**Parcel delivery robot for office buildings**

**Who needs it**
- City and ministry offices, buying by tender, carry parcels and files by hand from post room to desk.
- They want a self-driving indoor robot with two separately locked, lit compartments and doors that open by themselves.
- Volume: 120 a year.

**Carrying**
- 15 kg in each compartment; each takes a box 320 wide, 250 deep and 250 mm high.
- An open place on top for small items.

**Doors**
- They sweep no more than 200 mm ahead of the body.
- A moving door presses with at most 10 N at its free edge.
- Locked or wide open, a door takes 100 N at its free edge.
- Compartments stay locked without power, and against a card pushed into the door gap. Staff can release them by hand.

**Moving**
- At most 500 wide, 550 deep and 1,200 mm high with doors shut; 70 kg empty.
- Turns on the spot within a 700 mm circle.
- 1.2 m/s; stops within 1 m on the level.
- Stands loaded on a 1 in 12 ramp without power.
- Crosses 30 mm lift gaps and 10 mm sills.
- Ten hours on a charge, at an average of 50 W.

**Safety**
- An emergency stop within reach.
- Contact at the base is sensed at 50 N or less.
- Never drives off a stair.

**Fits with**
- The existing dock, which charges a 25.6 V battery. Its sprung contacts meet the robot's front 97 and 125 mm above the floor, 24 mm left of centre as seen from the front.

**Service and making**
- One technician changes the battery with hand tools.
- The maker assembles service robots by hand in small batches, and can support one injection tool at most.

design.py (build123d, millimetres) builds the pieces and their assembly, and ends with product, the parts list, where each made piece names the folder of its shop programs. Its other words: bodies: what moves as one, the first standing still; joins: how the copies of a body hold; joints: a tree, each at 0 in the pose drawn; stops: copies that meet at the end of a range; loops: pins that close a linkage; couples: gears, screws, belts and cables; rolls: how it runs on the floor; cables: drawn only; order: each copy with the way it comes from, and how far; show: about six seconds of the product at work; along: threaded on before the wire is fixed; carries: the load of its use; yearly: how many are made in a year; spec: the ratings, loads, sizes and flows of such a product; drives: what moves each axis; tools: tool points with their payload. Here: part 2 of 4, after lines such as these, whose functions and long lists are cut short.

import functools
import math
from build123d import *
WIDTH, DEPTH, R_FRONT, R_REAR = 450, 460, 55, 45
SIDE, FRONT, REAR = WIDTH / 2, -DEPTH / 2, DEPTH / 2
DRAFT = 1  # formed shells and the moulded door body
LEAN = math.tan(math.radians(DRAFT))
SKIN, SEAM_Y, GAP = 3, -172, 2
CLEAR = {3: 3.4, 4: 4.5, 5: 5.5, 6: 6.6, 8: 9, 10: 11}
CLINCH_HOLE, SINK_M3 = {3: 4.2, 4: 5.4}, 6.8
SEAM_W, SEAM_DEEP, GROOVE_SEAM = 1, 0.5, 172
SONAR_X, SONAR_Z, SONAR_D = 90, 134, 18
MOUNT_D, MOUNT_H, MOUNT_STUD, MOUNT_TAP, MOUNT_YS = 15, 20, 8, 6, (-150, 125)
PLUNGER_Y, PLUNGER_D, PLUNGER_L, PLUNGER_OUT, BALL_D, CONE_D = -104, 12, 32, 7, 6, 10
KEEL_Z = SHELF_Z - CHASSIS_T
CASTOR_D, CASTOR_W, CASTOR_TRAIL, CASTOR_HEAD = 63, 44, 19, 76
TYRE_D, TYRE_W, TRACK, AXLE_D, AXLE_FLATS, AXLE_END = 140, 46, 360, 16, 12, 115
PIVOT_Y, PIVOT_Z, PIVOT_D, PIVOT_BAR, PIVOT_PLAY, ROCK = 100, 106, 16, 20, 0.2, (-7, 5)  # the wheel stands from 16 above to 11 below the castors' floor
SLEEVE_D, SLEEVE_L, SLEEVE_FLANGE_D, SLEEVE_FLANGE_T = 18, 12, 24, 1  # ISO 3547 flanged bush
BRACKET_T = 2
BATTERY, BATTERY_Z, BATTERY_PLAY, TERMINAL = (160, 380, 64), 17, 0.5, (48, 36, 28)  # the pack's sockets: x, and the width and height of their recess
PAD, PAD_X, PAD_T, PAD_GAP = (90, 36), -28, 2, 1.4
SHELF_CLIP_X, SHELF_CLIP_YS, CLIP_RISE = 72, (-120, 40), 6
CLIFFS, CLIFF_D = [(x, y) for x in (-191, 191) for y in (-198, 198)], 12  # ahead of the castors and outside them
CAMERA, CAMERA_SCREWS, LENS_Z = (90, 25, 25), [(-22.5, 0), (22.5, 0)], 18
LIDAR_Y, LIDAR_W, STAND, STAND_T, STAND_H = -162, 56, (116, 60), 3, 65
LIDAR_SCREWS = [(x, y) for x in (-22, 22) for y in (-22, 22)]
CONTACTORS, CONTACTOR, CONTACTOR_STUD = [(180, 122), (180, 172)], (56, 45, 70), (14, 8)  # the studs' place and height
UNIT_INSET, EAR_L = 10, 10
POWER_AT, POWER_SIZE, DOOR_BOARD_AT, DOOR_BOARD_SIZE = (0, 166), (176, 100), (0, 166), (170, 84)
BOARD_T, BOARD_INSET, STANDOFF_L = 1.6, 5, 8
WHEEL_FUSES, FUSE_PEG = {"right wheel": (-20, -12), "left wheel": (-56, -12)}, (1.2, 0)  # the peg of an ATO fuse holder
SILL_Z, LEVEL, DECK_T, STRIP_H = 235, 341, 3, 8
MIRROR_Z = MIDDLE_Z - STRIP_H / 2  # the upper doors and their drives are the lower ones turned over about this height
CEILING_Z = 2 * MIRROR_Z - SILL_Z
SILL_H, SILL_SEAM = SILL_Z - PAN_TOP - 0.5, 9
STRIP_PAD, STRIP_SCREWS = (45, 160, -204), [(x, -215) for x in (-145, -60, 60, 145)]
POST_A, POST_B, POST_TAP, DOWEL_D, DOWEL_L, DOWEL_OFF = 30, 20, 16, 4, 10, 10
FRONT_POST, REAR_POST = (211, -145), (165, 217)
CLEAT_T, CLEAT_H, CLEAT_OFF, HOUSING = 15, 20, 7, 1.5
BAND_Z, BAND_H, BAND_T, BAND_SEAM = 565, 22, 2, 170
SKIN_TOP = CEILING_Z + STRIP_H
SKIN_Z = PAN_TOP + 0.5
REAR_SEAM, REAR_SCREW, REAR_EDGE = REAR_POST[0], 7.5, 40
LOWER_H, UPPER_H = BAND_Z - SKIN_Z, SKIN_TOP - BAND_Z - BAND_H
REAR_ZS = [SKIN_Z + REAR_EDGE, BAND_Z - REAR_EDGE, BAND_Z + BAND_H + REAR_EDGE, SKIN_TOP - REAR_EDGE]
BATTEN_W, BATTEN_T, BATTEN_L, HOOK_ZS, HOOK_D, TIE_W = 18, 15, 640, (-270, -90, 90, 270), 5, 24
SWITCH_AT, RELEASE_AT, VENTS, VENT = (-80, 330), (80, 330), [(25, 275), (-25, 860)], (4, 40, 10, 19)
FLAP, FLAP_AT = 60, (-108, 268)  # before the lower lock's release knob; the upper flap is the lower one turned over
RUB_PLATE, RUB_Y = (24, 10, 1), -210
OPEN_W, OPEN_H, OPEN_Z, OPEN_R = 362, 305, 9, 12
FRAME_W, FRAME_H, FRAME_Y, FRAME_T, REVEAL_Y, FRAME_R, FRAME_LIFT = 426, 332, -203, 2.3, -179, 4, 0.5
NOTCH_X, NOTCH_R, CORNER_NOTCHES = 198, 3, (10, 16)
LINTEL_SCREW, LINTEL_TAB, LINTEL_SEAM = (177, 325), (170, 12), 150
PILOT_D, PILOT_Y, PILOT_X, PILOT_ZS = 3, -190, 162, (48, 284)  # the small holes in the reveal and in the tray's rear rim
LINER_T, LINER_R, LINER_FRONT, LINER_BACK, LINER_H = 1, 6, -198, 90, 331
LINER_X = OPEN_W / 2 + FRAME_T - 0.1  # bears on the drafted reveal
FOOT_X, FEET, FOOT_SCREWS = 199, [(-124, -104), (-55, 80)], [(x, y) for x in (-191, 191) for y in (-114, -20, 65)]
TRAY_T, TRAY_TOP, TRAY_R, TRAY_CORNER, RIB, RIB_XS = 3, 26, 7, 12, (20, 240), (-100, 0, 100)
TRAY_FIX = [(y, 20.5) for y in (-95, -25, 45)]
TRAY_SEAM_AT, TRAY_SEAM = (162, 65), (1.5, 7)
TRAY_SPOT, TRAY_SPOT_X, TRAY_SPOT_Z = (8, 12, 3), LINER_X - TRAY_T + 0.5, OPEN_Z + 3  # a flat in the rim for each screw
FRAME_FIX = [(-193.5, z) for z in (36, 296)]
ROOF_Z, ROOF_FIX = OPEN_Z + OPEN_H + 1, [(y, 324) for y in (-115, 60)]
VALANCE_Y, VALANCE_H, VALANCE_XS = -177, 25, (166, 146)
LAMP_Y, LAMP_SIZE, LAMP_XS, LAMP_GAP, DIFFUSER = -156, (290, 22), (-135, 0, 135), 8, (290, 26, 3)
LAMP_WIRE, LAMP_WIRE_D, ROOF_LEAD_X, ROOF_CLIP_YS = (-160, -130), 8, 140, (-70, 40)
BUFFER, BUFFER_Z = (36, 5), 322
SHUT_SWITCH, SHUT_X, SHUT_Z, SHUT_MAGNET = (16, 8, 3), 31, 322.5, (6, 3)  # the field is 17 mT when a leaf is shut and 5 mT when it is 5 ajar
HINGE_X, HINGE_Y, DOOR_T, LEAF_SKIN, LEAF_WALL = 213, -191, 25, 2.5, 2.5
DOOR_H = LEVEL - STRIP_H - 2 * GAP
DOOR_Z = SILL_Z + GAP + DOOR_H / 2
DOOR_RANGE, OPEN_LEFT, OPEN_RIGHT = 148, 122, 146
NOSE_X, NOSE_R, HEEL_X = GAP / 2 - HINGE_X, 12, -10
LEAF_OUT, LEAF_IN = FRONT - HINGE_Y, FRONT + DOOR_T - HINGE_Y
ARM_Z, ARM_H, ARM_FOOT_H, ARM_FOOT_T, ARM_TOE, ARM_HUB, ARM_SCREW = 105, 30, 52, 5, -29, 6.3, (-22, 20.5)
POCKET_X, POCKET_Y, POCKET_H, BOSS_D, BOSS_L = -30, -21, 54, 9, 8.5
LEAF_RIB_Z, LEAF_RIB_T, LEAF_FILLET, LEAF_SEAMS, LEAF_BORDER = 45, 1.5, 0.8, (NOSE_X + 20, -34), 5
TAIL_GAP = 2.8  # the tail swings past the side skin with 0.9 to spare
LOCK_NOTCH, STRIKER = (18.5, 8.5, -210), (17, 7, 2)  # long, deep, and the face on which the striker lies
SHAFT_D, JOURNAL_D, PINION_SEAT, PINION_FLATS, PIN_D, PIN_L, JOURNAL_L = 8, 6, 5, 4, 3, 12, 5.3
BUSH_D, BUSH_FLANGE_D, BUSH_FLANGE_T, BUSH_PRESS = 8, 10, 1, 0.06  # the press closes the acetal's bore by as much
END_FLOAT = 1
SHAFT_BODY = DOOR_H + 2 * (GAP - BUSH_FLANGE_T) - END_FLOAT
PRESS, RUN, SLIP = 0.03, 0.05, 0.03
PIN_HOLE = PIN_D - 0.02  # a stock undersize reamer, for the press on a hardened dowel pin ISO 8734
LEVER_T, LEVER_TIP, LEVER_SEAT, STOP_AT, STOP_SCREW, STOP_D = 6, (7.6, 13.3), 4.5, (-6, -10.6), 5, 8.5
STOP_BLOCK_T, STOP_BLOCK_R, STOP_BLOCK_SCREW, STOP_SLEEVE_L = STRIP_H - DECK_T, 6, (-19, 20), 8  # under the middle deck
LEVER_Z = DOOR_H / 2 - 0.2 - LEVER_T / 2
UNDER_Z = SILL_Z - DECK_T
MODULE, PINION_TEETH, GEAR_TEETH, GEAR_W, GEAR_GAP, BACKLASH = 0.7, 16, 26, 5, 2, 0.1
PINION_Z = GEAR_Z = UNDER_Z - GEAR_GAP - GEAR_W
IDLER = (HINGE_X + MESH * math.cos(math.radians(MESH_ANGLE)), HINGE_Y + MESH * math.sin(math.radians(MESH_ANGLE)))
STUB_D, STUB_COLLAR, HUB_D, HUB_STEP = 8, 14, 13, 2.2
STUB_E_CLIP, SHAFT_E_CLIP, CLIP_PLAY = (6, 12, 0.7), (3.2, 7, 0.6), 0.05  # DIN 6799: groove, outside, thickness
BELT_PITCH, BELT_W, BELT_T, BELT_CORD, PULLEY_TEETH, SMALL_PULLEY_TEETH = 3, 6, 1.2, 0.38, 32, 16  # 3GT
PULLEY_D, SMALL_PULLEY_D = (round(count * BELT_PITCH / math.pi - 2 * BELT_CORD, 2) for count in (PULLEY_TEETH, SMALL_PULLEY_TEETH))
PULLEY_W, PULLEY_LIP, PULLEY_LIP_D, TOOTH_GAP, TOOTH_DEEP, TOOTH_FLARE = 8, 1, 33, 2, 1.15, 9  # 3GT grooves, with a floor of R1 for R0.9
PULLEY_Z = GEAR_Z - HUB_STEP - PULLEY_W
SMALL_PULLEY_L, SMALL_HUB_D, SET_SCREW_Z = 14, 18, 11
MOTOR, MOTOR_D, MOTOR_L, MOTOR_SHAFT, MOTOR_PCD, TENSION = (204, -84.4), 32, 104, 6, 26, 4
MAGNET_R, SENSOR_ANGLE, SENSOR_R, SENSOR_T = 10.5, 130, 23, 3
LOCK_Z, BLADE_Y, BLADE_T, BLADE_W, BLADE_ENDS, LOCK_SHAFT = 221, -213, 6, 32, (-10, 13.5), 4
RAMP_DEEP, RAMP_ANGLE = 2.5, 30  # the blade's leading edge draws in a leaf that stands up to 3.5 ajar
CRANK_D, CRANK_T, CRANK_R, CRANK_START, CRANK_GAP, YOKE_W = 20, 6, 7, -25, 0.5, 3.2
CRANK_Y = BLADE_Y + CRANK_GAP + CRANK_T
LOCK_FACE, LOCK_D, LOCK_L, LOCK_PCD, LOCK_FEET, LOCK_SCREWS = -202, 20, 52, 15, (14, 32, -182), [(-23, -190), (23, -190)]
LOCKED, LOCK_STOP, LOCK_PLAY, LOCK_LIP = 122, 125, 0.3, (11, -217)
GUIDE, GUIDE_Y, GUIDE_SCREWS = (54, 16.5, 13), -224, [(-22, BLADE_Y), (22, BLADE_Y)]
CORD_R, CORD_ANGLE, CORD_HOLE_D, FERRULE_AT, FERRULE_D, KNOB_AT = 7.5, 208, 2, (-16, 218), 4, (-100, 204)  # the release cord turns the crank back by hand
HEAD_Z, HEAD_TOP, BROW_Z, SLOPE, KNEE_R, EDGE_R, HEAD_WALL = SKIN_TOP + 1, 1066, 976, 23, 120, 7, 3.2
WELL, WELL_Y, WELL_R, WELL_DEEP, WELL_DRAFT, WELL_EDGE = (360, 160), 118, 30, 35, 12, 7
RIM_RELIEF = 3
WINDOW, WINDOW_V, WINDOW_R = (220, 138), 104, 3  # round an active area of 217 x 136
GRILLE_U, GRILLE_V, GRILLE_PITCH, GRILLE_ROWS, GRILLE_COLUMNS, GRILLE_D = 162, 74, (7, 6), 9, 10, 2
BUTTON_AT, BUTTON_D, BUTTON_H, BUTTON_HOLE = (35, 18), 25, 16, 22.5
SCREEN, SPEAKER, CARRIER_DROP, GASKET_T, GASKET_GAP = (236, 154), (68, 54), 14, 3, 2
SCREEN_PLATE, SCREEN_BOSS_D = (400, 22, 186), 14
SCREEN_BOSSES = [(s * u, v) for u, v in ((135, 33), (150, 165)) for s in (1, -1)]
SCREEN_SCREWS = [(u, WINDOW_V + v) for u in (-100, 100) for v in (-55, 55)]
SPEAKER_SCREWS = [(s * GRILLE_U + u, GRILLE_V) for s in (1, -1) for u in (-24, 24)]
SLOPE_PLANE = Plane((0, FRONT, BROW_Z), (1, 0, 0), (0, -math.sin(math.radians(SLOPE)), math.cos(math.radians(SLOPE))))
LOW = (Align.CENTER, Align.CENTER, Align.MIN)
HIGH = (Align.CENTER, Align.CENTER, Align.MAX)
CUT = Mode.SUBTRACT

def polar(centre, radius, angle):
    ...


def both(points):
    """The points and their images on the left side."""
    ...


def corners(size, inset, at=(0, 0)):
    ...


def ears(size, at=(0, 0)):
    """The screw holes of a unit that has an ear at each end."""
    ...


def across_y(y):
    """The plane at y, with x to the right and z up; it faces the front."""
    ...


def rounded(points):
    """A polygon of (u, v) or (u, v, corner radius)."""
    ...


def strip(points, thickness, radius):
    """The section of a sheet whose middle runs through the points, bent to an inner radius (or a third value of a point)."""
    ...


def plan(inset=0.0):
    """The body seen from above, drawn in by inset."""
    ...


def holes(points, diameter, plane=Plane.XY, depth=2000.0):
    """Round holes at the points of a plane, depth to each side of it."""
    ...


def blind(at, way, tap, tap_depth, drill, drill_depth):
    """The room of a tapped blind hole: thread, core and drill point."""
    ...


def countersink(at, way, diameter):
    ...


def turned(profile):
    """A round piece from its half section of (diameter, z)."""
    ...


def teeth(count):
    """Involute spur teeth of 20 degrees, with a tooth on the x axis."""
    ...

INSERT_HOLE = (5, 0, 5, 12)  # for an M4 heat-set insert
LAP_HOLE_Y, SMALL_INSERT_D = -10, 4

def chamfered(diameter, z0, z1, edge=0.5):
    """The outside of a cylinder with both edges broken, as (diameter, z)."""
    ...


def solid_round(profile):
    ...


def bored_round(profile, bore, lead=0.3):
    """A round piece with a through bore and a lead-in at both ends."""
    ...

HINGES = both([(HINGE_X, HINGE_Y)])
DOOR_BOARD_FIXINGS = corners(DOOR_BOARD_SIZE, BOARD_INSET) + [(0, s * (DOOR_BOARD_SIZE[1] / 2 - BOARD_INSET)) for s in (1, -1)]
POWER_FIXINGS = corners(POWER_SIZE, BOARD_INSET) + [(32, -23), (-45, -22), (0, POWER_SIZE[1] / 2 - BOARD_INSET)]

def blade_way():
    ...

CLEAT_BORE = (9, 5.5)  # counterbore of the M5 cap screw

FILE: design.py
def make_deck_cleat():
    with BuildPart() as cleat:
        Box(CLEAT_T, POST_A, CLEAT_H)
        add(holes([(-CLEAT_OFF, 0)], CLEAR[5], Plane.YZ) + holes([(0, CLEAT_OFF)], 5), mode=CUT)
        add(holes([(-CLEAT_OFF, 0)], CLEAT_BORE[0], Plane.YZ.offset(-CLEAT_T / 2), CLEAT_BORE[1]), mode=CUT)
    return cleat.part


PINION_ROOM = 7.3


def strip_outline():
    """A front trim seen from above: a rim round the deck's edge, with two pads under the deck."""
    with BuildSketch(mode=Mode.PRIVATE) as outline:
        add(plan())
        inner = [(-SIDE + SKIN, 0), (-SIDE + SKIN, FRONT + SKIN, R_FRONT - SKIN), (SIDE - SKIN, FRONT + SKIN, R_FRONT - SKIN), (SIDE - SKIN, 0)]
        add(rounded(inner), mode=CUT)
        for s in (1, -1):
            add(rounded([(s * STRIP_PAD[0], FRONT + 1), (s * STRIP_PAD[1], FRONT + 1), (s * STRIP_PAD[1], STRIP_PAD[2], 4), (s * STRIP_PAD[0], STRIP_PAD[2], 4)]))
        with Locations((0, SEAM_Y - 0.5 + DEPTH / 2)):
            Rectangle(2 * WIDTH, DEPTH, mode=CUT)
        roots = [v for v in outline.vertices() if abs(v.Y - FRONT - SKIN) < 0.01 and any(abs(abs(v.X) - x) < 0.01 for x in STRIP_PAD[:2])]
        fillet(roots, 4)
        with Locations(*HINGES):
            Circle(PINION_ROOM, mode=CUT)
    return outline.sketch


def trim(height):
    with BuildPart(mode=Mode.PRIVATE) as piece:
        extrude(strip_outline(), height, dir=(0, 0, -1))
        extrude(plan(SKIN), DECK_T, dir=(0, 0, -1), mode=CUT)
        add(holes(STRIP_SCREWS, SMALL_INSERT_D), mode=CUT)
    return piece.part


def make_sill():
    with BuildPart() as sill:
        add(trim(SILL_H))
        with BuildSketch(Plane.XY.offset(-SILL_SEAM)):  # a seam runs round its face
            add(plan(-1))
            add(plan(SEAM_DEEP), mode=CUT)
        extrude(amount=SEAM_W / 2, both=True, mode=CUT)
    return sill.part


def make_front_strip():
    return trim(STRIP_H)


def make_rub_plate():  # takes the wear if the upper leaves' free edges are leant on
    with BuildPart() as plate:
        with BuildSketch():
            RectangleRounded(*RUB_PLATE[:2], 3)
        extrude(amount=RUB_PLATE[2])
    return plate.part


# ---------------------------------------------------------------- side and rear skins; each side piece is drawn for the right side, about its mid-height
def wrap(start, thickness, height):
    """A sheet that runs back from start and round the rear corner, against the frame."""
    x, y = SIDE - SKIN + thickness / 2, REAR - SKIN + thickness / 2
    with BuildPart(mode=Mode.PRIVATE) as sheet:
        extrude(strip([(x, start), (x, y), (REAR_SEAM + 0.25, y)], thickness, R_REAR - SKIN), height / 2, both=True)
    return sheet.part


def side_skin(height):
    with BuildPart(mode=Mode.PRIVATE) as skin:
        add(wrap(SEAM_Y, SKIN, height))
        add(holes([(REAR_SEAM + REAR_SCREW, s * (height / 2 - REAR_EDGE)) for s in (1, -1)], CLEAR[4], Plane.XZ), mode=CUT)
    return skin.part


def make_lower_skin():
    return side_skin(LOWER_H)


def make_upper_skin():
    return side_skin(UPPER_H)


def make_corner_band():
    return wrap(BAND_SEAM + 0.5, BAND_T, BAND_H)


def make_side_band():
    with BuildPart() as band:
        with Locations((SIDE - SKIN + BAND_T / 2, (SEAM_Y + BAND_SEAM - 0.5) / 2, 0)):
            Box(BAND_T, BAND_SEAM - 0.5 - SEAM_Y, BAND_H)
    return band.part


BATTEN_Y = FRONT_POST[1] + POST_A / 2
BATTEN_HOLE = (HOOK_D + 0.1, 0, HOOK_D + 0.1, 10)


def make_batten():
    with BuildPart() as batten:
        with Locations((SIDE - SKIN - BATTEN_W / 2, BATTEN_Y + BATTEN_T / 2, 0)):
            Box(BATTEN_W, BATTEN_T, BATTEN_L)
        add([blind((FRONT_POST[0], BATTEN_Y, z), (0, 1, 0), *BATTEN_HOLE) for z in HOOK_ZS], mode=CUT)
    return batten.part


def make_skin_tie():
    with BuildPart() as tie:
        with Locations((SIDE - 1.5 * SKIN, BAND_SEAM, 0)):
            Box(SKIN, TIE_W, BATTEN_L)
    return tie.part


def make_rear_skin():
    with BuildPart() as skin:
        with BuildSketch(across_y(REAR)):
            with Locations((0, (SKIN_Z + SKIN_TOP) / 2)):
                Rectangle(2 * REAR_SEAM - 0.5, SKIN_TOP - SKIN_Z)
            with Locations(*VENTS):
                with GridLocations(VENT[2], 0, VENT[3], 1):
                    SlotOverall(VENT[1], VENT[0], rotation=90, mode=CUT)
            with Locations(SWITCH_AT, RELEASE_AT):  # 19 x 13 rocker switch cut-outs
                Rectangle(19.2, 13, mode=CUT)
            with Locations(FLAP_AT, (-FLAP_AT[0], 2 * MIRROR_Z - FLAP_AT[1])):
                Rectangle(FLAP, FLAP, mode=CUT)
        extrude(amount=SKIN)
        add(holes(both([(REAR_SEAM - REAR_SCREW, z) for z in REAR_ZS]), CLEAR[4], Plane.XZ), mode=CUT)
    return skin.part


# ---------------------------------------------------------------- compartment
ARM_ZS = [GAP + DOOR_H / 2 + s * ARM_Z for s in (-1, 1)]
ROOF_LEAD_Z = ROOF_Z + LINER_T + CLIP_RISE


def frame_tool(offset, reach):
    """All that lies in front of the frame's face and inside its reveal, grown by offset, back to reach."""
    with BuildPart(mode=Mode.PRIVATE) as body:
        face = across_y(FRAME_Y + offset)
        with BuildSketch(face):
            with Locations((0, OPEN_Z + OPEN_H / 2)):
                RectangleRounded(OPEN_W + 2 * offset * (1 - LEAN), OPEN_H + 2 * offset * (1 - LEAN), OPEN_R + offset * (1 - LEAN))
        extrude(amount=FRAME_Y + offset - reach, taper=DRAFT)
        with BuildSketch(face):
            with Locations((0, FRAME_H / 2)):
                Rectangle(FRAME_W + 60, FRAME_H + 60)
        extrude(amount=20)
        fillet([e for e in body.edges() if abs(e.center().Y - FRAME_Y - offset) < 0.01 and e.bounding_box().max.X < FRAME_W / 2 and e.bounding_box().min.X > -FRAME_W / 2], FRAME_R - offset)
    return body.part


def arm_notches():
    with BuildSketch(mode=Mode.PRIVATE) as notches:
        with Locations(*both([(NOTCH_X + 20, z) for z in ARM_ZS])):
            RectangleRounded(40, ARM_H + 3, NOTCH_R)
        for z, deep in zip((0, FRAME_H), CORNER_NOTCHES):  # for the stop levers
            with Locations(*both([(NOTCH_X + 20, z)])):
                RectangleRounded(40, 2 * deep, NOTCH_R)
    return notches.sketch


def make_opening_frame():
    with BuildPart() as frame:
        add(frame_tool(FRAME_T, REVEAL_Y + 5))
        add(frame_tool(0, REVEAL_Y + 10), mode=CUT)
        with Locations((0, (FRAME_Y - 1 + REVEAL_Y) / 2, FRAME_LIFT)):
            Box(FRAME_W, REVEAL_Y - FRAME_Y + 1, FRAME_H - FRAME_LIFT, align=LOW, mode=Mode.INTERSECT)
        extrude(across_y(FRAME_Y) * arm_notches(), 10, both=True, mode=CUT)
        with Locations((0, FRAME_Y, TRAY_TOP)):  # a seam across the jambs
            Box(FRAME_W, 2 * SEAM_DEEP, SEAM_W, mode=CUT)
        with Locations(*[(s * LINTEL_SEAM, FRAME_Y, FRAME_H) for s in (1, -1)]):  # and two across the lintel
            Box(SEAM_W, 2 * SEAM_DEEP, FRAME_H - OPEN_Z - OPEN_H, align=HIGH, mode=CUT)
        add(holes([(PILOT_Y, z) for z in PILOT_ZS], PILOT_D, Plane.YZ) + holes(both([(PILOT_X, PILOT_Y)]), PILOT_D, Plane.XY.offset(OPEN_Z), 5), mode=CUT)
        add(holes(FRAME_FIX, CLEAR[3], Plane.YZ) + holes(both([LINTEL_SCREW]), CLEAR[3], Plane.XZ), mode=CUT)
        add([countersink((x, FRAME_Y, z), (0, 1, 0), SINK_M3) for x, z in both([LINTEL_SCREW])], mode=CUT)
    return frame.part


def make_liner():
    x, y, bend = LINER_X + LINER_T / 2, LINER_BACK + LINER_T / 2, 2 * LINER_T
    with BuildPart() as liner:
        extrude(Pos(0, 0, bend) * strip([(x, LINER_FRONT), (x, y), (-x, y), (-x, LINER_FRONT)], LINER_T, LINER_R), LINER_H - bend)
        for s in (1, -1):  # feet, and a tab behind each end of the lintel
            foot = strip([(s * x, bend + 5), (s * x, LINER_T / 2), (s * FOOT_X, LINER_T / 2)], LINER_T, LINER_T)
            for front, back in FEET:
                extrude(across_y(back) * foot, back - front, dir=(0, -1, 0))
            tab = FRAME_Y + FRAME_T + LINER_T / 2
            extrude(Pos(0, 0, LINER_H) * strip([(s * x, LINER_FRONT + 5), (s * x, tab), (s * LINTEL_TAB[0], tab)], LINER_T, LINER_T), LINTEL_TAB[1], dir=(0, 0, -1))
        add(holes(both([LINTEL_SCREW]), CLINCH_HOLE[3], across_y(FRAME_Y), 10), mode=CUT)
        add(holes(both([(ROOF_LEAD_X, ROOF_LEAD_Z)]), LAMP_WIRE_D, across_y(LINER_BACK), 5), mode=CUT)  # grommets for the leads of lamp and switches
        add(holes(TRAY_FIX + FRAME_FIX, CLINCH_HOLE[3], Plane.YZ) + holes(ROOF_FIX, CLEAR[3], Plane.YZ), mode=CUT)
        add(holes(FOOT_SCREWS, CLEAR[4], depth=5), mode=CUT)
    return liner.part

def tray_body(offset, top):
    """The room in the floor tray up to top, grown by offset; it runs on past the tray's front edge."""
    grow = offset * (1 - LEAN) - (TRAY_TOP - OPEN_Z) * LEAN - TRAY_T
    x, y, front = LINER_X + grow, LINER_BACK + grow, REVEAL_Y - 30 - offset
    with BuildPart(mode=Mode.PRIVATE) as body:
        radius = TRAY_CORNER + offset * (1 - LEAN)
        extrude(Pos(0, 0, OPEN_Z - offset) * rounded([(-x, front, radius), (x, front, radius), (x, y, radius), (-x, y, radius)]), top - OPEN_Z + offset, taper=-DRAFT)
        fillet(body.edges().group_by(Axis.Z)[0], TRAY_R + offset)
    return body.part


def tray_spots():
    with BuildSketch(mode=Mode.PRIVATE) as spots:
        with Locations(*both([(TRAY_SPOT_X - TRAY_SPOT[0] / 2, y) for y, _ in TRAY_FIX])):
            RectangleRounded(*TRAY_SPOT)
    return spots.sketch


def make_floor_tray():
    with BuildPart() as tray:
        add(tray_body(TRAY_T, TRAY_TOP))
        add(tray_body(0, TRAY_TOP + 5), mode=CUT)
        split(bisect_by=across_y(REVEAL_Y + 0.5), keep=Keep.BOTTOM)
        extrude(Pos(0, 0, TRAY_SPOT_Z) * tray_spots(), TRAY_TOP, mode=CUT)
        add(holes(TRAY_FIX, CLEAR[3], Plane.YZ) + holes([(0, TRAY_FIX[0][1])], PILOT_D, across_y(LINER_BACK), 5), mode=CUT)
        with Locations((0, TRAY_SEAM_AT[1], TRAY_TOP)):  # seams in the rim, each side of the rear corners
            Box(WIDTH, *TRAY_SEAM, align=HIGH, mode=CUT)
        with Locations(*[(s * TRAY_SEAM_AT[0], LINER_BACK, TRAY_TOP) for s in (1, -1)]):
            Box(TRAY_SEAM[0], 4 * TRAY_T, TRAY_SEAM[1], align=HIGH, mode=CUT)
    return tray.part


def make_tray_rib():
    with BuildPart() as rib:
        Box(*RIB, OPEN_Z - TRAY_T, align=LOW)
    return rib.part


def make_ceiling():
    x, z, bend = LINER_X - LINER_T / 2, ROOF_Z + LINER_T / 2, 2 * LINER_T
    with BuildPart() as ceiling:
        section = strip([(-x, LINER_H), (-x, z), (x, z), (x, LINER_H)], LINER_T, LINER_T)
        extrude(across_y(LINER_BACK - LINER_R) * section, LINER_BACK - LINER_R - VALANCE_Y - bend, dir=(0, -1, 0))
        with Locations((0, LINER_BACK - LINER_R, ROOF_Z)):
            Box(2 * (LINER_X - LINER_R), 2 * LINER_R - 1, LINER_T, align=LOW)
        with BuildPart():  # the valance hides the lamp
            lip = strip([(VALANCE_Y + 10, z), (VALANCE_Y + LINER_T / 2, z), (VALANCE_Y + LINER_T / 2, ROOF_Z - VALANCE_H)], LINER_T, LINER_T)
            extrude(Plane.YZ * lip, VALANCE_XS[0], both=True)
            edge = [(VALANCE_XS[0], ROOF_Z + 5), (VALANCE_XS[0], ROOF_Z - 6), (VALANCE_XS[1], ROOF_Z - VALANCE_H, 10)]
            extrude(Plane.XZ * rounded(edge + [(-p[0], *p[1:]) for p in edge[::-1]]), DEPTH, both=True, mode=Mode.INTERSECT)
        add(holes(ROOF_FIX, CLINCH_HOLE[3], Plane.YZ) + holes([(u, LAMP_Y) for u in LAMP_XS], CLINCH_HOLE[3]) + holes([LAMP_WIRE], LAMP_WIRE_D), mode=CUT)
    return ceiling.part


def board(size, fixings, pegs=()):
    with BuildPart(mode=Mode.PRIVATE) as piece:
        Box(*size, BOARD_T, align=LOW)
        add(holes(fixings, 3.2) + [hole for at, d in pegs for hole in holes([at], d)], mode=CUT)
    return piece.part


def make_lamp_board():
    return board(LAMP_SIZE, [(u, 0) for u in LAMP_XS])


def make_power_board():
    return board(POWER_SIZE, POWER_FIXINGS, [(Vector(at) + FUSE_PEG, 2.4) for at in WHEEL_FUSES.values()])


def make_door_board():
    return board(DOOR_BOARD_SIZE, DOOR_BOARD_FIXINGS)


def make_diffuser():
    with BuildPart() as diffuser:
        with BuildSketch():
            RectangleRounded(*DIFFUSER[:2], 3)
        extrude(amount=DIFFUSER[2])
        add(holes([(u, 0) for u in LAMP_XS], CLEAR[3]), mode=CUT)
    return diffuser.part


BUFFER_T = FRAME_Y - FRONT - DOOR_T


def make_door_buffer():
    with BuildPart() as buffer:
        with BuildSketch():
            SlotOverall(*BUFFER)
        extrude(amount=BUFFER_T)
    return buffer.part


# ---------------------------------------------------------------- doors
def make_door_skin():
    x, y = SIDE - HINGE_X - LEAF_SKIN / 2, LEAF_OUT + LEAF_SKIN / 2
    with BuildPart() as skin:
        extrude(strip([(NOSE_X, y), (x, y), (x, SEAM_Y - TAIL_GAP - HINGE_Y)], LEAF_SKIN, R_FRONT - LEAF_SKIN), DOOR_H / 2, both=True)
    return skin.part


def behind_skin():
    """All that lies on the inner side of the leaf's outer skin."""
    x, y = SIDE - HINGE_X - LEAF_SKIN, LEAF_OUT + LEAF_SKIN
    with BuildPart(mode=Mode.PRIVATE) as room:
        extrude(rounded([(NOSE_X - 60, y), (x, y, R_FRONT - LEAF_SKIN), (x, 60), (NOSE_X - 60, 60)]), DOOR_H, both=True)
    return room.part


def drafted(x0, x1, z0, z1, y0, y1):
    """A block from its face x0..x1, z0..z1 at y0, narrowing by the draft toward y1."""
    lean = abs(y1 - y0) * LEAN
    face = lambda y, by: Wire.make_polygon([(x0 + by, y, z0 + by), (x1 - by, y, z0 + by), (x1 - by, y, z1 - by), (x0 + by, y, z1 - by)])
    return Solid.make_loft([face(y0, 0), face(y1, lean)], ruled=True)


def leaf_form(wall):
    """The door body filled solid, or the room in it; both run on past the outer skin."""
    with BuildPart(mode=Mode.PRIVATE) as form:
        half = DOOR_H / 2 - wall
        add(drafted(NOSE_X + wall, HEEL_X - wall, -half, half, LEAF_OUT, LEAF_IN - wall))
        fillet(form.edges().filter_by(Axis.Z).group_by(Axis.Y)[-1].sort_by(Axis.X)[0], NOSE_R - wall)
        for z in (-ARM_Z, ARM_Z):  # pockets for the hinge arms
            add(drafted(POCKET_X - wall, HEEL_X + 10, z - POCKET_H / 2 - wall, z + POCKET_H / 2 + wall, LEAF_IN + 1, POCKET_Y - wall), mode=CUT)
    return form.part


MAGNET_X, MAGNET_Z = SHUT_X - HINGE_X, SHUT_Z - GAP - DOOR_H / 2
ARM_SCREWS = [(ARM_SCREW[0], a * ARM_Z + b * ARM_SCREW[1]) for a in (1, -1) for b in (1, -1)]


def leaf_outside():
    with BuildPart(mode=Mode.PRIVATE) as form:
        add(leaf_form(0))
        for x in LEAF_SEAMS:
            with Locations((x, LEAF_IN, 0)):
                Box(1, 0.8, 2 * DOOR_H, mode=CUT)
        with Locations(*[(sum(LEAF_SEAMS) / 2, LEAF_IN, s * (DOOR_H / 2 - LEAF_BORDER)) for s in (1, -1)]):
            Box(LEAF_SEAMS[1] - LEAF_SEAMS[0], 0.8, 1, mode=CUT)
    return form.part


def inside_corners(room):
    """The edges at which the floor of the leaf's hollow meets its walls and ribs."""
    floors = room.faces().filter_by(Axis.Y).group_by(Axis.Y)[-1]
    return [e for face in floors for e in face.edges() if e.bounding_box().max.X > NOSE_X + NOSE_R + 1]


def make_door_body():
    with BuildPart() as body:
        add(leaf_outside())
        with BuildPart(mode=CUT) as room:
            add(leaf_form(LEAF_WALL))
            for z in (-LEAF_RIB_Z, LEAF_RIB_Z):
                rib = rounded([(LEAF_IN, z - LEAF_RIB_T / 2 - 0.1), (LEAF_OUT, z - LEAF_RIB_T / 2 + 0.2), (LEAF_OUT, z + LEAF_RIB_T / 2 - 0.2), (LEAF_IN, z + LEAF_RIB_T / 2 + 0.1)])
                extrude(Plane.YZ * rib, WIDTH, both=True, mode=CUT)
            add([Solid.make_cone(BOSS_D / 2, BOSS_D / 2 - BOSS_L * LEAN, BOSS_L, Plane((x, POCKET_Y, z), z_dir=(0, -1, 0))) for x, z in ARM_SCREWS], mode=CUT)
            fillet(inside_corners(room.part), LEAF_FILLET)
        add(behind_skin(), mode=Mode.INTERSECT)
        add(holes(ARM_SCREWS, 5, Plane.XZ), mode=CUT)
        for s in (1, -1):  # either end may lie toward the lock: a pad for the striker, a notch for the blade, a collar for the magnet
            z0, z1 = sorted((s * (DOOR_H / 2 - LOCK_NOTCH[1]), s * DOOR_H))
            add(drafted(NOSE_X - 10, NOSE_X + LOCK_NOTCH[0], z0, z1, LEAF_IN, LOCK_NOTCH[2] - HINGE_Y) & leaf_outside())
            add(drafted(NOSE_X - 10, NOSE_X + LOCK_NOTCH[0], z0, z1, LEAF_OUT, LOCK_NOTCH[2] - HINGE_Y), mode=CUT)
            add(across_y(LEAF_IN - LEAF_WALL) * Pos(MAGNET_X, s * MAGNET_Z) * make_sleeve(SHUT_MAGNET[0] + 2.6, SHUT_MAGNET[0] + 0.1, 0, 2))
    return body.part


def make_striker():
    with BuildPart() as striker:
        with BuildSketch():
            RectangleRounded(*STRIKER[:2], 1)
        extrude(amount=STRIKER[2])
    return striker.part


def make_stop_lever():  # its hollow meets the stop squarely when the leaf is wide open
    reach, bearing = math.hypot(*STOP_AT), math.degrees(math.atan2(STOP_AT[1], STOP_AT[0])) - DOOR_RANGE
    seat = polar(polar((0, 0), reach, bearing), LEVER_SEAT - STOP_D / 2, bearing + 90)
    heel = polar((0, 0), ARM_HUB, bearing + math.degrees(math.acos(ARM_HUB / (reach - LEVER_SEAT))))
    with BuildPart() as lever:
        with BuildSketch():
            Circle(ARM_HUB)
            add(rounded([(ARM_HUB, 0), (*LEVER_TIP, 1), (seat[0], LEVER_TIP[1]), polar((0, 0), reach - LEVER_SEAT + 0.1, bearing), heel]))
            with Locations(seat):
                Circle(LEVER_SEAT, mode=CUT)
        extrude(amount=LEVER_T / 2, both=True)
        add(holes([(0, 0)], SHAFT_D) + holes([(0, 0)], PIN_HOLE, Plane.YZ), mode=CUT)
    return lever.part


STOP_BLOCK_BORE = BUSH_D + 0.1
STOP_SLEEVE_PROFILE = chamfered(STOP_D, 0, STOP_SLEEVE_L, 0.3)


def make_stop_block():  # backs the middle bush, and carries a lower door's top stop
    with BuildPart() as block:
        with BuildSketch():
            add(rounded([(0, 0), STOP_BLOCK_SCREW, STOP_AT]))
            offset(amount=STOP_BLOCK_R)
        extrude(amount=STOP_BLOCK_T / 2, both=True)
        add(holes([(0, 0)], STOP_BLOCK_BORE) + holes([STOP_AT], CLEAR[STOP_SCREW]) + holes([STOP_BLOCK_SCREW], 4), mode=CUT)
    return block.part


def make_stop_sleeve():
    return turned([(STOP_SCREW, 0), *STOP_SLEEVE_PROFILE, (STOP_SCREW, STOP_SLEEVE_L)])


def arm_section():
    with BuildSketch(mode=Mode.PRIVATE) as section:
        Circle(ARM_HUB)
        back = polar((0, 0), ARM_HUB, -45)
        add(rounded([(-ARM_HUB, 0), (-ARM_HUB, LEAF_IN + 1, 4), (ARM_TOE, LEAF_IN + 1, 4), (ARM_TOE, POCKET_Y, 0.5), (HEEL_X + 1, POCKET_Y, 3), back]))
    return section.sketch


def make_hinge_arm():
    with BuildPart() as arm:
        extrude(arm_section(), ARM_FOOT_H / 2, both=True)
        with Locations(*[(0, POCKET_Y + ARM_FOOT_T + 20, s * (ARM_H / 2 + 20)) for s in (1, -1)]):
            Box(100, 40, 40, mode=CUT)
        add(holes([(0, 0)], SHAFT_D) + holes([(0, 0)], PIN_HOLE, Plane.YZ), mode=CUT)
        add([countersink((0, 0, s * ARM_H / 2), (0, 0, -s), SHAFT_D + 0.6) for s in (1, -1)], mode=CUT)
        add(holes([(ARM_SCREW[0], s * ARM_SCREW[1]) for s in (1, -1)], CLEAR[4], Plane.XZ), mode=CUT)
    return arm.part


SHAFT_FOOT, SEAT_Z, JOURNAL = SILL_Z + BUSH_FLANGE_T - DOOR_Z, PINION_Z - DOOR_Z, JOURNAL_D - 2 * BUSH_PRESS
SHAFT_GROOVE = (SEAT_Z - SHAFT_E_CLIP[2] - 2 * CLIP_PLAY, SEAT_Z - CLIP_PLAY)
SHAFT_PINS = [s * z for z in (ARM_Z, LEVER_Z) for s in (1, -1)]
SHAFT_PROFILE = [*chamfered(PINION_FLATS - SLIP, SHAFT_GROOVE[0] - 1, 0, 0.3)[:2], (PINION_FLATS - SLIP, SHAFT_GROOVE[1]), *chamfered(PINION_SEAT - SLIP, SHAFT_GROOVE[1], 0, 0.3)[:2],
                 (PINION_SEAT - SLIP, SEAT_Z + GEAR_W), (JOURNAL, SEAT_Z + GEAR_W), (JOURNAL, SHAFT_FOOT), *chamfered(SHAFT_D, SHAFT_FOOT, SHAFT_FOOT + SHAFT_BODY, 0.3),
                 (JOURNAL, SHAFT_FOOT + SHAFT_BODY), *chamfered(JOURNAL, 0, SHAFT_FOOT + SHAFT_BODY + JOURNAL_L)[2:]]


def make_door_shaft():
    with BuildPart() as shaft:
        add(solid_round(SHAFT_PROFILE))
        add(make_sleeve(SHAFT_D, SHAFT_E_CLIP[0], *SHAFT_GROOVE), mode=CUT)
        with Locations(*[(0, s * (PINION_FLATS - SLIP + SHAFT_D) / 2, SEAT_Z + GEAR_W) for s in (1, -1)]):  # two flats drive the pinion
            Box(SHAFT_D, SHAFT_D, GEAR_W + 2 * CLIP_PLAY, align=HIGH, mode=CUT)
        add(holes([(0, z) for z in SHAFT_PINS], PIN_D, Plane.YZ), mode=CUT)
    return shaft.part


def bush_profile(length, flange):
    return [(BUSH_D - 0.4, -length), (BUSH_D + BUSH_PRESS, 0.3 - length), (BUSH_D + BUSH_PRESS, 0), (BUSH_FLANGE_D, 0), (BUSH_FLANGE_D, flange)]


END_BUSH_PROFILE, MIDDLE_BUSH_PROFILE = bush_profile(DECK_T, BUSH_FLANGE_T), bush_profile(STRIP_H + BUSH_FLANGE_T, BUSH_FLANGE_T + END_FLOAT)


def make_end_bush():
    return bored_round(END_BUSH_PROFILE, JOURNAL_D)


def make_middle_bush():
    return bored_round(MIDDLE_BUSH_PROFILE, JOURNAL_D)


# ---------------------------------------------------------------- door drive and lock
HUB_L = GEAR_Z - PULLEY_Z
PINION_PROFILE = [(MODULE * (PINION_TEETH + 2), z) for z in (0, GEAR_W)]
GEAR_PROFILE = [(HUB_D - 1, -HUB_L), (HUB_D + PRESS, 0.5 - HUB_L), (HUB_D + PRESS, -HUB_STEP), (HUB_D + 2, -HUB_STEP), (HUB_D + 2, 0),
                *[(MODULE * (GEAR_TEETH + 2), z) for z in (0, GEAR_W)]]
STUB_CLIP, CLIP_D, CLIP_W = PULLEY_Z - 0.15 - UNDER_Z, STUB_E_CLIP[0], STUB_E_CLIP[2] + CLIP_PLAY
STUB_PROFILE = [(STUB_D - 0.6, STUB_CLIP - 2), (STUB_D - RUN, STUB_CLIP - 1.7), (STUB_D - RUN, STUB_CLIP - CLIP_W), (CLIP_D, STUB_CLIP - CLIP_W), (CLIP_D, STUB_CLIP),
                (STUB_D - RUN, STUB_CLIP), (STUB_D - RUN, 0.1 - GEAR_GAP), (STUB_COLLAR, 0.1 - GEAR_GAP), (STUB_COLLAR, 0)]
STUB_TAP = (3, 8, 2.5, 10)
# The belt runs between the large pulley's lip on one side and the small pulley's hub on the other.
PULLEY_PROFILE = [(PULLEY_LIP_D, 0), (PULLEY_LIP_D, PULLEY_LIP), (PULLEY_D, PULLEY_LIP), (PULLEY_D, PULLEY_W)]
SMALL_PULLEY_PROFILE = [(SMALL_PULLEY_D, 0), (SMALL_PULLEY_D, PULLEY_W), (SMALL_HUB_D, PULLEY_W), (SMALL_HUB_D, SMALL_PULLEY_L)]
MAGNET_HOLE = (4, 0, 4, 2)


def grooves(diameter, count):
    with BuildSketch(mode=Mode.PRIVATE) as gaps:
        with PolarLocations(diameter / 2 + TOOTH_GAP / 2 - TOOTH_DEEP, count):
            for s in (1, -1):
                SlotCenterPoint(polar((0, 0), TOOTH_GAP / 2, s * TOOTH_FLARE), (0, 0), TOOTH_GAP)
    return gaps.sketch


def gear(profile, count, bore):
    with BuildPart(mode=Mode.PRIVATE) as wheel:
        add(bored_round(profile, bore))
        with BuildPart(mode=CUT):
            Cylinder(profile[-1][0], GEAR_W, align=LOW)
            extrude(teeth(count), GEAR_W, dir=(0, 0, 1), mode=CUT)
    return wheel.part


def double_d():
    with BuildSketch(mode=Mode.PRIVATE) as bore:
        Circle(PINION_SEAT / 2)
        Rectangle(PINION_SEAT, PINION_FLATS, mode=Mode.INTERSECT)
    return bore.sketch


def make_door_pinion():
    with BuildPart() as pinion:
        add(gear([(d + 1, z) for d, z in PINION_PROFILE], PINION_TEETH, PINION_FLATS))
        extrude(double_d(), GEAR_W, dir=(0, 0, 1), mode=CUT)
    return pinion.part


def make_door_gear():
    return gear(GEAR_PROFILE[:-2] + [(d + 1, z) for d, z in GEAR_PROFILE[-2:]], GEAR_TEETH, STUB_D)


def make_stub_axle():
    with BuildPart() as stub:
        add(solid_round(STUB_PROFILE))
        add(blind((0, 0, 0), (0, 0, -1), *STUB_TAP), mode=CUT)
    return stub.part


def make_large_pulley():
    with BuildPart() as pulley:
        add(bored_round(PULLEY_PROFILE, HUB_D))
        extrude(Pos(0, 0, PULLEY_LIP) * grooves(PULLEY_D, PULLEY_TEETH), PULLEY_W, dir=(0, 0, 1), mode=CUT)
        add(blind((MAGNET_R, 0, PULLEY_W), (0, 0, -1), *MAGNET_HOLE), mode=CUT)
    return pulley.part


def make_small_pulley():
    with BuildPart() as pulley:
        add(bored_round(SMALL_PULLEY_PROFILE, MOTOR_SHAFT))
        extrude(grooves(SMALL_PULLEY_D, SMALL_PULLEY_TEETH), PULLEY_W, dir=(0, 0, 1), mode=CUT)
        add(Solid.make_cylinder(1.5, SMALL_HUB_D, Plane((0, 0, SET_SCREW_Z), z_dir=(1, 0, 0))), mode=CUT)
    return pulley.part


RAMP_START = BLADE_ENDS[1] - RAMP_DEEP / math.tan(math.radians(RAMP_ANGLE))
CRANK_PIN, CORD_HOLE = polar((0, 0), CRANK_R, CRANK_START), polar((0, 0), CORD_R, CORD_ANGLE)
YOKE_ENDS = [(x, CRANK_PIN[1]) for x in (polar((0, 0), CRANK_R, CRANK_START + LOCK_STOP)[0] + (YOKE_W - PIN_D) / 2, CRANK_R + 0.5)]
CRANK_PROFILE = chamfered(CRANK_D, 0, CRANK_T, 0.3)


def blade_blank():
    with BuildPart(mode=Mode.PRIVATE) as blank:
        extrude(rounded([(s * BLADE_W / 2, v, 1) for s, v in ((-1, BLADE_ENDS[0]), (1, BLADE_ENDS[0]), (1, BLADE_ENDS[1]), (-1, BLADE_ENDS[1]))]), BLADE_T)
    return blank.part


def yoke():
    with BuildSketch(mode=Mode.PRIVATE) as slot:
        SlotCenterPoint((Vector(YOKE_ENDS[0]) + YOKE_ENDS[1]) / 2, YOKE_ENDS[1], YOKE_W)
    return slot.sketch


def make_lock_blade():
    with BuildPart() as blade:
        add(blade_blank())
        extrude(Plane.YZ * rounded([(RAMP_START, 0), (BLADE_ENDS[1], 0), (BLADE_ENDS[1], RAMP_DEEP)]), BLADE_W, both=True, mode=CUT)
        extrude(yoke(), BLADE_T, both=True, mode=CUT)
    return blade.part


def make_lock_crank():
    with BuildPart() as crank:
        add(bored_round(CRANK_PROFILE, LOCK_SHAFT))
        add(holes([CRANK_PIN], PIN_HOLE) + holes([CORD_HOLE], CORD_HOLE_D), mode=CUT)
        add(Solid.make_cylinder(1.5, CRANK_D, Plane((0, 0, CRANK_T / 2), z_dir=(0, 1, 0))), mode=CUT)  # M3 set screw
    return crank.part


def make_blade_guide():  # under the deck's slot; it is open behind for the crank
    with BuildPart() as guide:
        with BuildSketch():
            with Locations((0, GUIDE_Y + GUIDE[1] / 2)):
                RectangleRounded(*GUIDE[:2], 3)
            add(blade_way(), mode=CUT)
            with Locations((0, CRANK_Y)):
                Rectangle(CRANK_D + 2, 2 * (CRANK_Y - BLADE_Y), mode=CUT)
        extrude(amount=-GUIDE[2])
        add(holes(GUIDE_SCREWS, CLEAR[3]), mode=CUT)
    return guide.part


def make_lock_bracket():
    y, z, lip = LOCK_FACE - BRACKET_T / 2, UNDER_Z - BRACKET_T / 2, LOCK_Z - LOCK_LIP[0] - BRACKET_T / 2
    with BuildPart() as bracket:
        extrude(Plane.YZ * strip([(LOCK_LIP[1], lip), (y, lip), (y, z), (LOCK_FEET[2], z)], BRACKET_T, BRACKET_T), LOCK_FEET[1], both=True)
        with Locations((0, LOCK_FACE, UNDER_Z - 2 * BRACKET_T)):
            Box(2 * LOCK_FEET[0], 60, 10, align=LOW, mode=CUT)
        with Locations(*[(s * (LOCK_FEET[0] + 20), LOCK_FACE, lip + 1.5 * BRACKET_T) for s in (1, -1)]):  # a driver passes here to the guide's screws
            Box(40, 60, 10, align=HIGH, mode=CUT)
        add(holes(LOCK_SCREWS, CLEAR[3]) + holes([(0, LOCK_Z)], LOCK_SHAFT + 2, Plane.XZ) + holes(both([(LOCK_PCD / 2, LOCK_Z)]), 2.9, Plane.XZ), mode=CUT)
        add(holes([FERRULE_AT], FERRULE_D, Plane.XZ), mode=CUT)
    return bracket.part


# ---------------------------------------------------------------- head
@functools.cache
def head_form(wall, low):
    """The head filled solid from low up, or the room in it."""
    rise, top = math.tan(math.radians(SLOPE)), HEAD_TOP - wall
    brow = BROW_Z - wall / math.cos(math.radians(SLOPE))
    with BuildPart(mode=Mode.PRIVATE) as form:
        extrude(Pos(0, 0, low) * plan(wall + (low - CEILING_Z - DECK_T) * LEAN), HEAD_TOP + 10 - low, taper=DRAFT)
        roof = [(FRONT - 10, brow - 10 * rise), (FRONT + (top - brow) / rise, top, KNEE_R - wall), (REAR + 10, top), (REAR + 10, top + 40), (FRONT - 10, top + 40)]
        extrude(Plane.YZ * rounded(roof), WIDTH, both=True, mode=CUT)
        fillet([e for e in form.edges() if e.bounding_box().min.Z > brow - 5 and not (e.bounding_box().size.X > WIDTH - 30 and abs(e.center().Y) < REAR - 20)], EDGE_R - wall)
        with BuildPart(mode=CUT) as well:
            grow = wall * (1 / math.cos(math.radians(WELL_DRAFT)) - math.tan(math.radians(WELL_DRAFT)))
            with BuildSketch(Plane.XY.offset(top)):
                with Locations((0, WELL_Y)):
                    RectangleRounded(WELL[0] + 2 * grow, WELL[1] + 2 * grow, WELL_R + grow)
            extrude(amount=-WELL_DEEP, taper=WELL_DRAFT)
            fillet(well.edges().group_by(Axis.Z)[0], 8 + wall)
        lip = form.faces().filter_by(Axis.Z).sort_by(Axis.Z)[-1].inner_wires()[0]
        fillet(lip.edges(), WELL_EDGE - wall)
    return form.part


def grille():
    """The speaker holes as (u, v) on the slope, in staggered rows."""
    points = []
    for row in range(GRILLE_ROWS):
        count = GRILLE_COLUMNS - row % 2
        points += [(GRILLE_U + (k - (count - 1) / 2) * GRILLE_PITCH[0], GRILLE_V + (row - (GRILLE_ROWS - 1) / 2) * GRILLE_PITCH[1]) for k in range(count)]
    return points + [(-u, v) for u, v in points]


def screen_window():
    with BuildSketch(mode=Mode.PRIVATE) as window:
        with Locations((0, WINDOW_V)):
            RectangleRounded(*WINDOW, WINDOW_R)
    return window.sketch


def make_head_shell():
    with BuildPart() as head:
        add(head_form(0, HEAD_Z))
        add(head_form(HEAD_WALL, HEAD_Z - 5), mode=CUT)
        extrude(SLOPE_PLANE * screen_window(), 10, both=True, mode=CUT)
        add(holes(grille(), GRILLE_D, SLOPE_PLANE, 6), mode=CUT)
        add(holes([BUTTON_AT], BUTTON_HOLE, Plane.XY.offset(HEAD_TOP), 6), mode=CUT)  # 22 mm pilot device
        add(holes(HINGES, 2 * PINION_ROOM, Plane.XY.offset(HEAD_Z), RIM_RELIEF), mode=CUT)  # room for the upper pinions
    return head.part


def make_screen_carrier():
    with BuildPart() as plate:
        with BuildSketch():
            with Locations((0, (SCREEN_PLATE[1] + SCREEN_PLATE[2]) / 2)):
                RectangleRounded(SCREEN_PLATE[0], SCREEN_PLATE[2] - SCREEN_PLATE[1], 20)
            with Locations((0, WINDOW_V)):
                RectangleRounded(160, 90, 10, mode=CUT)
        extrude(amount=BRACKET_T)
        add(holes(SCREEN_BOSSES, CLEAR[4]) + holes(SCREEN_SCREWS + SPEAKER_SCREWS, CLEAR[3]) + holes(both([(GRILLE_U, GRILLE_V)]), 14), mode=CUT)
    return plate.part


def make_screen_gasket():
    with BuildPart() as gasket:
        with BuildSketch():
            RectangleRounded(*SCREEN, WINDOW_R)
            RectangleRounded(WINDOW[0] + 1, WINDOW[1] + 1, WINDOW_R, mode=CUT)
        extrude(amount=GASKET_T)
    return gasket.part


def make_screen_boss():
    with BuildPart() as boss:
        Cylinder(SCREEN_BOSS_D / 2, CARRIER_DROP, align=LOW)
        add(holes([(0, 0)], INSERT_HOLE[0]), mode=CUT)
    return boss.part


# ---------------------------------------------------------------- bought parts
PITCH = {2.5: 0.45, 3: 0.5, 4: 0.7, 5: 0.8, 6: 1, 8: 1.25, 10: 1.5, 12: 1, 16: 1, 22: 1}
BUTTON_HEAD = {2.5: (4.7, 1.4), 3: (5.7, 1.65), 4: (7.6, 2.2), 5: (9.5, 2.75), 6: (10.5, 3.3), 8: (14, 4.4)}
CAP_HEAD = {5: (8.5, 5), 6: (10, 6)}


def make_screw(standard, d, length):
    tip = [(0, -length), (0.78 * d, -length), (d, 0.11 * d - length)]
    if standard == "ISO7380":
        across, high = BUTTON_HEAD[d]
        head = [(d, 0), (across, 0), (across, 0.15 * high), (0.9 * across, 0.4 * high), (0.4 * across, high)]
    elif standard == "ISO4762":
        across, high = CAP_HEAD[d]
        head = [(d, 0), (across, 0), (across, 0.9 * high), (0.9 * across, high)]
    else:
        high, head = 0, [(d, -0.62 * d), (2.24 * d, 0)] if standard == "ISO10642" else [(d, 0)]
    with BuildPart() as screw:
        add(turned([*tip, *head, (0, high)]))
        with BuildSketch(Plane.XY.offset(high)):
            RegularPolygon((0.25 if standard == "ISO4026" else 0.31) * d, 6, major_radius=False)
        extrude(amount=-0.33 * d, mode=CUT)
    return screw.part


def make_sleeve(outside, bore, z0, z1):
    return turned([(bore, z0), (outside, z0), (outside, z1), (bore, z1)])


def make_clinch_nut(d):
    across, high = {3: (6.3, 1.5), 4: (7.9, 2)}[d]
    return turned([(d, -0.9), (CLINCH_HOLE[d], -0.9), (CLINCH_HOLE[d], 0), (across, 0), (across, high), (d, high)])


def make_pin(d, length):
    return solid_round(chamfered(d, 0, length, d / 10))


def make_hexagon(flats, length, bore, depth=None, stud=0):
    """A nut or a hexagon spacer, tapped from the top."""
    with BuildPart() as piece:
        with BuildSketch():
            RegularPolygon(flats / 2, 6, major_radius=False)
        extrude(amount=length)
        with Locations((0, 0, length)):
            Cylinder(bore / 2, depth or length, align=HIGH, mode=CUT)
        if stud:
            Cylinder(bore / 2, stud, align=HIGH)
    return piece.part

def make_lock_nut():  # ISO 7040 M10
    with BuildPart() as nut:
        add(make_hexagon(16, 8.4, 10))
        add(turned([(10, 8.4), (15, 8.4), (12.8, 11.4), (10, 11.4)]))
    return nut.part


def make_e_clip(groove, outside, thickness):
    with BuildPart() as clip:
        add(make_sleeve(outside, groove, 0, thickness))
        with Locations((outside / 2, 0, 0)):
            Box(outside, 0.86 * groove, 2, mode=CUT)
    return clip.part


def make_pivot_bush():
    return turned([(PIVOT_D, SLEEVE_FLANGE_T - SLEEVE_L), (SLEEVE_D, SLEEVE_FLANGE_T - SLEEVE_L), (SLEEVE_D, 0), (SLEEVE_FLANGE_D, 0), (SLEEVE_FLANGE_D, SLEEVE_FLANGE_T),
                   (PIVOT_D, SLEEVE_FLANGE_T)])


def make_rubber_foot(diameter, height):
    return solid_round([(0.84 * diameter, -height), (diameter, 0)])


def make_grommet(hole, plate, wall):
    bore, barb, flange, lip = hole - 2 * wall, hole + wall * 2 / 3, hole + 2 * wall, wall * 2 / 3
    return turned([(bore, -lip), (hole, -lip), (barb, -lip / 4), (barb, 0), (hole, 0), (hole, plate), (flange, plate), (flange, plate + lip), (bore, plate + lip)])


RIM_D, BRAKE_D, AXLE_START = 112, 70, AXLE_END - TRACK / 2


def make_hub_stator():
    with BuildPart() as stator:
        add(turned([(7.5, AXLE_START), (AXLE_D, AXLE_START), (AXLE_D, -14), (92, -14), (92, 14), (BRAKE_D, 14), (BRAKE_D, 24), (AXLE_D, 24), (AXLE_D, 30), (0, 30),
                    (0, -14), (7.5, -14)]))
        with Locations(*[(s * (AXLE_FLATS / 2 + 5), 0, AXLE_START) for s in (1, -1)]):
            Box(10, 20, 36, align=LOW, mode=CUT)
    return stator.part


def make_hub_rotor():
    return turned([(AXLE_D + 0.1, -26), (36, -26), (44, -22), (RIM_D, -22), (RIM_D, 22), (BRAKE_D + 8, 22), (BRAKE_D + 6, 29), (40, 32), (0, 32), (0, 30.1), (AXLE_D + 0.1, 30.1),
                   (AXLE_D + 0.1, 24.1), (BRAKE_D + 2, 24.1), (BRAKE_D + 2, 14.1), (94, 14.1), (94, -14.1), (AXLE_D + 0.1, -14.1)])


def make_tyre():
    with BuildPart() as tyre:
        revolve(Plane.XZ * rounded([(RIM_D / 2, -TYRE_W / 2), (TYRE_D / 2, -TYRE_W / 2, 8), (TYRE_D / 2, TYRE_W / 2, 8), (RIM_D / 2, TYRE_W / 2)]).face(), Axis.Z)
    return tyre.part


CASTOR_SEAT, CASTOR_STUD = KEEL_Z, 18


def make_castor_stem():
    return solid_round([(10, CASTOR_HEAD - 9), (10, CASTOR_HEAD), (30, CASTOR_HEAD), (30, CASTOR_SEAT), (10, CASTOR_SEAT), (10, CASTOR_SEAT + CASTOR_STUD)])


def make_castor_fork():
    with BuildPart() as fork:
        side = [(14, CASTOR_HEAD - 6), (-14, CASTOR_HEAD - 6), (-CASTOR_TRAIL - 14, 40), (-CASTOR_TRAIL - 12, 20, 9), (-CASTOR_TRAIL + 14, 20, 9), (14, 52)]
        extrude(Plane.YZ * rounded(side), 6, both=True)
        add(solid_round(chamfered(34, CASTOR_HEAD - 11, CASTOR_HEAD, 2)))
        add(holes([(0, 0)], 10.1, Plane.XY.offset(CASTOR_HEAD), 9.1) + holes([(-CASTOR_TRAIL, CASTOR_D / 2)], 8.1, Plane.YZ), mode=CUT)
    return fork.part


def make_castor_wheel():
    r, w = CASTOR_D / 2, CASTOR_W / 2
    with BuildPart() as wheel:
        half = [(4, 6.2), (r, 6.2, 2), (r, w, 4), (r - 9, w), (r - 11, w - 2), (0, w - 2)]
        revolve(Plane.XZ * rounded(half + [(p[0], -p[1], *p[2:]) for p in half[::-1]]).face(), Axis.Z)
    return wheel.part


def make_battery():
    with BuildPart() as battery:
        Box(*BATTERY, align=LOW)
        fillet(battery.edges(), 4)
        with Locations((TERMINAL[0], BATTERY[1] / 2, BATTERY[2])):
            Box(TERMINAL[1], 2 * TERMINAL[1], TERMINAL[2], align=HIGH, mode=CUT)
        with Locations((TERMINAL[0] + 7, BATTERY[1] / 2 - TERMINAL[1], BATTERY[2] - TERMINAL[2] / 2)):  # XT60 socket
            Box(16, 16, 8)
        with Locations((TERMINAL[0] - 10, BATTERY[1] / 2 - TERMINAL[1], BATTERY[2] - TERMINAL[2] / 2)):  # data socket
            Cylinder(4, 16, rotation=(90, 0, 0))
        with Locations((PAD_X, BATTERY[1] / 2 - 16, BATTERY[2])):  # finger grip
            Box(80, 16, 14, align=HIGH, mode=CUT)
    return battery.part


def make_cliff_sensor():
    return solid_round([(10, -6), (16, -5), (16, 0), (CLIFF_D, 0), (CLIFF_D, 22), (6, 22), (6, 26)])


def make_sonar():
    return solid_round([(8, -16), (SONAR_D, -14), (SONAR_D, 0), (SONAR_D + 4, 0), (SONAR_D + 2, 1.5)])


def make_bumper_switch():  # about the middle of its ball
    end = -PLUNGER_OUT - PLUNGER_L
    with BuildPart() as switch:
        add(solid_round([(6, end - 4), (6, end), (PLUNGER_D, end), (PLUNGER_D, -PLUNGER_OUT), (BALL_D - 1, -PLUNGER_OUT), (BALL_D - 1, 0)]))
        Sphere(BALL_D / 2)
    return switch.part


def make_rubber_mount():
    return turned([(0, MOUNT_TAP), (4, MOUNT_TAP), (4, 0), (MOUNT_D, 0), (MOUNT_D, MOUNT_H), (4, MOUNT_H), (4, MOUNT_H + MOUNT_STUD), (0, MOUNT_H + MOUNT_STUD)])


def make_depth_camera():
    with BuildPart() as camera:
        Box(*CAMERA, align=LOW)
        fillet(camera.edges().filter_by(Axis.Y), 4)
        add(holes([(x, LENS_Z) for x in (-25, 0, 25)], 9, across_y(-CAMERA[1] / 2), 1) + holes(CAMERA_SCREWS, 3, depth=6), mode=CUT)
    return camera.part


def make_cable_clip():
    """An adhesive clip on z = 0, for a lead that runs along y."""
    with BuildPart() as clip:
        Box(14, 14, 2, align=LOW)
        with BuildSketch(Plane.XZ):
            with Locations((0, CLIP_RISE)):
                Circle(CLIP_RISE - 1.5)
                Circle(3.1, mode=CUT)
        extrude(amount=3, both=True)
    return clip.part


def make_lidar():
    with BuildPart() as lidar:
        with BuildSketch():
            RectangleRounded(LIDAR_W, LIDAR_W, 6)
        extrude(amount=18)
        add(solid_round([(52, 18), (52, 38), (46, 42)]))
        add(holes(LIDAR_SCREWS, 3, depth=7), mode=CUT)
    return lidar.part


def make_unit(size, fins=0, fan=0, ports=0, eared=False):
    """A boxed electronic unit with its sockets on the rear face; it is tapped M4 underneath, or stands on two feet with ears."""
    with BuildPart() as unit:
        Box(*size, align=LOW)
        fillet(unit.edges().filter_by(Axis.Z), 3)
        if fins:
            with Locations((0, 0, size[2])):
                with GridLocations((size[0] - 8) / fins, 0, fins, 1):
                    Box(4, size[1], 7, align=HIGH, mode=CUT)
        if fan:
            add(Pos(0, 0, size[2]) * make_sleeve(fan, 20, -9, 0), mode=CUT)
        if ports:
            with Locations((0, size[1] / 2, PORT_Z)):
                with GridLocations(PORT_PITCH, 0, ports, 1):
                    Box(10, 4, 8, align=(Align.CENTER, Align.MIN, Align.CENTER))
        if eared:
            Box(size[0] + 2 * EAR_L, 2 * EAR_L, BRACKET_T, align=LOW)
            Box(size[0] - 2 * UNIT_INSET, size[1], BRACKET_T, align=LOW, mode=CUT)
        add(holes(ears(size), CLEAR[4]) if eared else holes(corners(size, UNIT_INSET), 4, depth=9), mode=CUT)
    return unit.part


def make_contactor():
    with BuildPart() as contactor:
        add(make_unit(CONTACTOR, eared=True))
        with Locations(*[(s * CONTACTOR_STUD[0], -CONTACTOR_STUD[0] / 2, CONTACTOR[2]) for s in (1, -1)]):  # main terminals
            Cylinder(5, CONTACTOR_STUD[1], align=LOW)
        with Locations((0, CONTACTOR_STUD[0], CONTACTOR[2])):  # socket of coil and mirror contact
            Box(14, 7, CONTACTOR_STUD[1], align=LOW)
    return contactor.part


PORT_Z, PORT_PITCH = 14, 15


def make_gearmotor(diameter, length, shaft, screw, fixings):
    """The case stands on its mounting face; the gearbox comes first."""
    with BuildPart() as case:
        add(solid_round([(diameter, 0), (diameter, 0.45 * length), (diameter - 1.5, 0.45 * length), (diameter - 1.5, length - 3), (diameter / 2, length - 3), (diameter / 2, length)]))
        add(holes([(0, 0)], shaft + 0.1, depth=10) + holes(fixings, screw, depth=6), mode=CUT)
    return case.part


def make_motor_shaft(diameter, length):
    with BuildPart() as shaft:
        add(solid_round(chamfered(diameter, -length, 9.9, 0.3)))
        with Locations((diameter / 2 + 0.5, 0, -4)):
            Box(2, diameter, length, align=HIGH, mode=CUT)
    return shaft.part


BELT_SPAN = math.dist(IDLER, MOTOR)


def make_belt():
    slant = math.degrees(math.acos((PULLEY_D - SMALL_PULLEY_D) / 2 / BELT_SPAN))
    with BuildPart() as belt:
        with BuildSketch():
            for grow, mode in ((BELT_T, Mode.ADD), (0, CUT)):
                big, small = [[polar(centre, d / 2 + grow, a) for a in (slant, far, -slant)] for centre, d, far in (((0, 0), PULLEY_D, 180), ((BELT_SPAN, 0), SMALL_PULLEY_D, 0))]
                with BuildLine():
                    ThreePointArc(*big)
                    ThreePointArc(*small)
                    Line(big[0], small[0])
                    Line(big[2], small[2])
                make_face(mode=mode)
        extrude(amount=BELT_W / 2, both=True)
    return belt.part


def make_end_switch():
    with BuildPart() as switch:
        with Locations((-4, 0, 0)):
            Box(16, 8, SENSOR_T, align=HIGH)
        add(holes([(0, 0)], 3.2), mode=CUT)
    return switch.part


def make_shut_switch():
    with BuildPart() as switch:
        Box(*SHUT_SWITCH, align=LOW)
    return switch.part
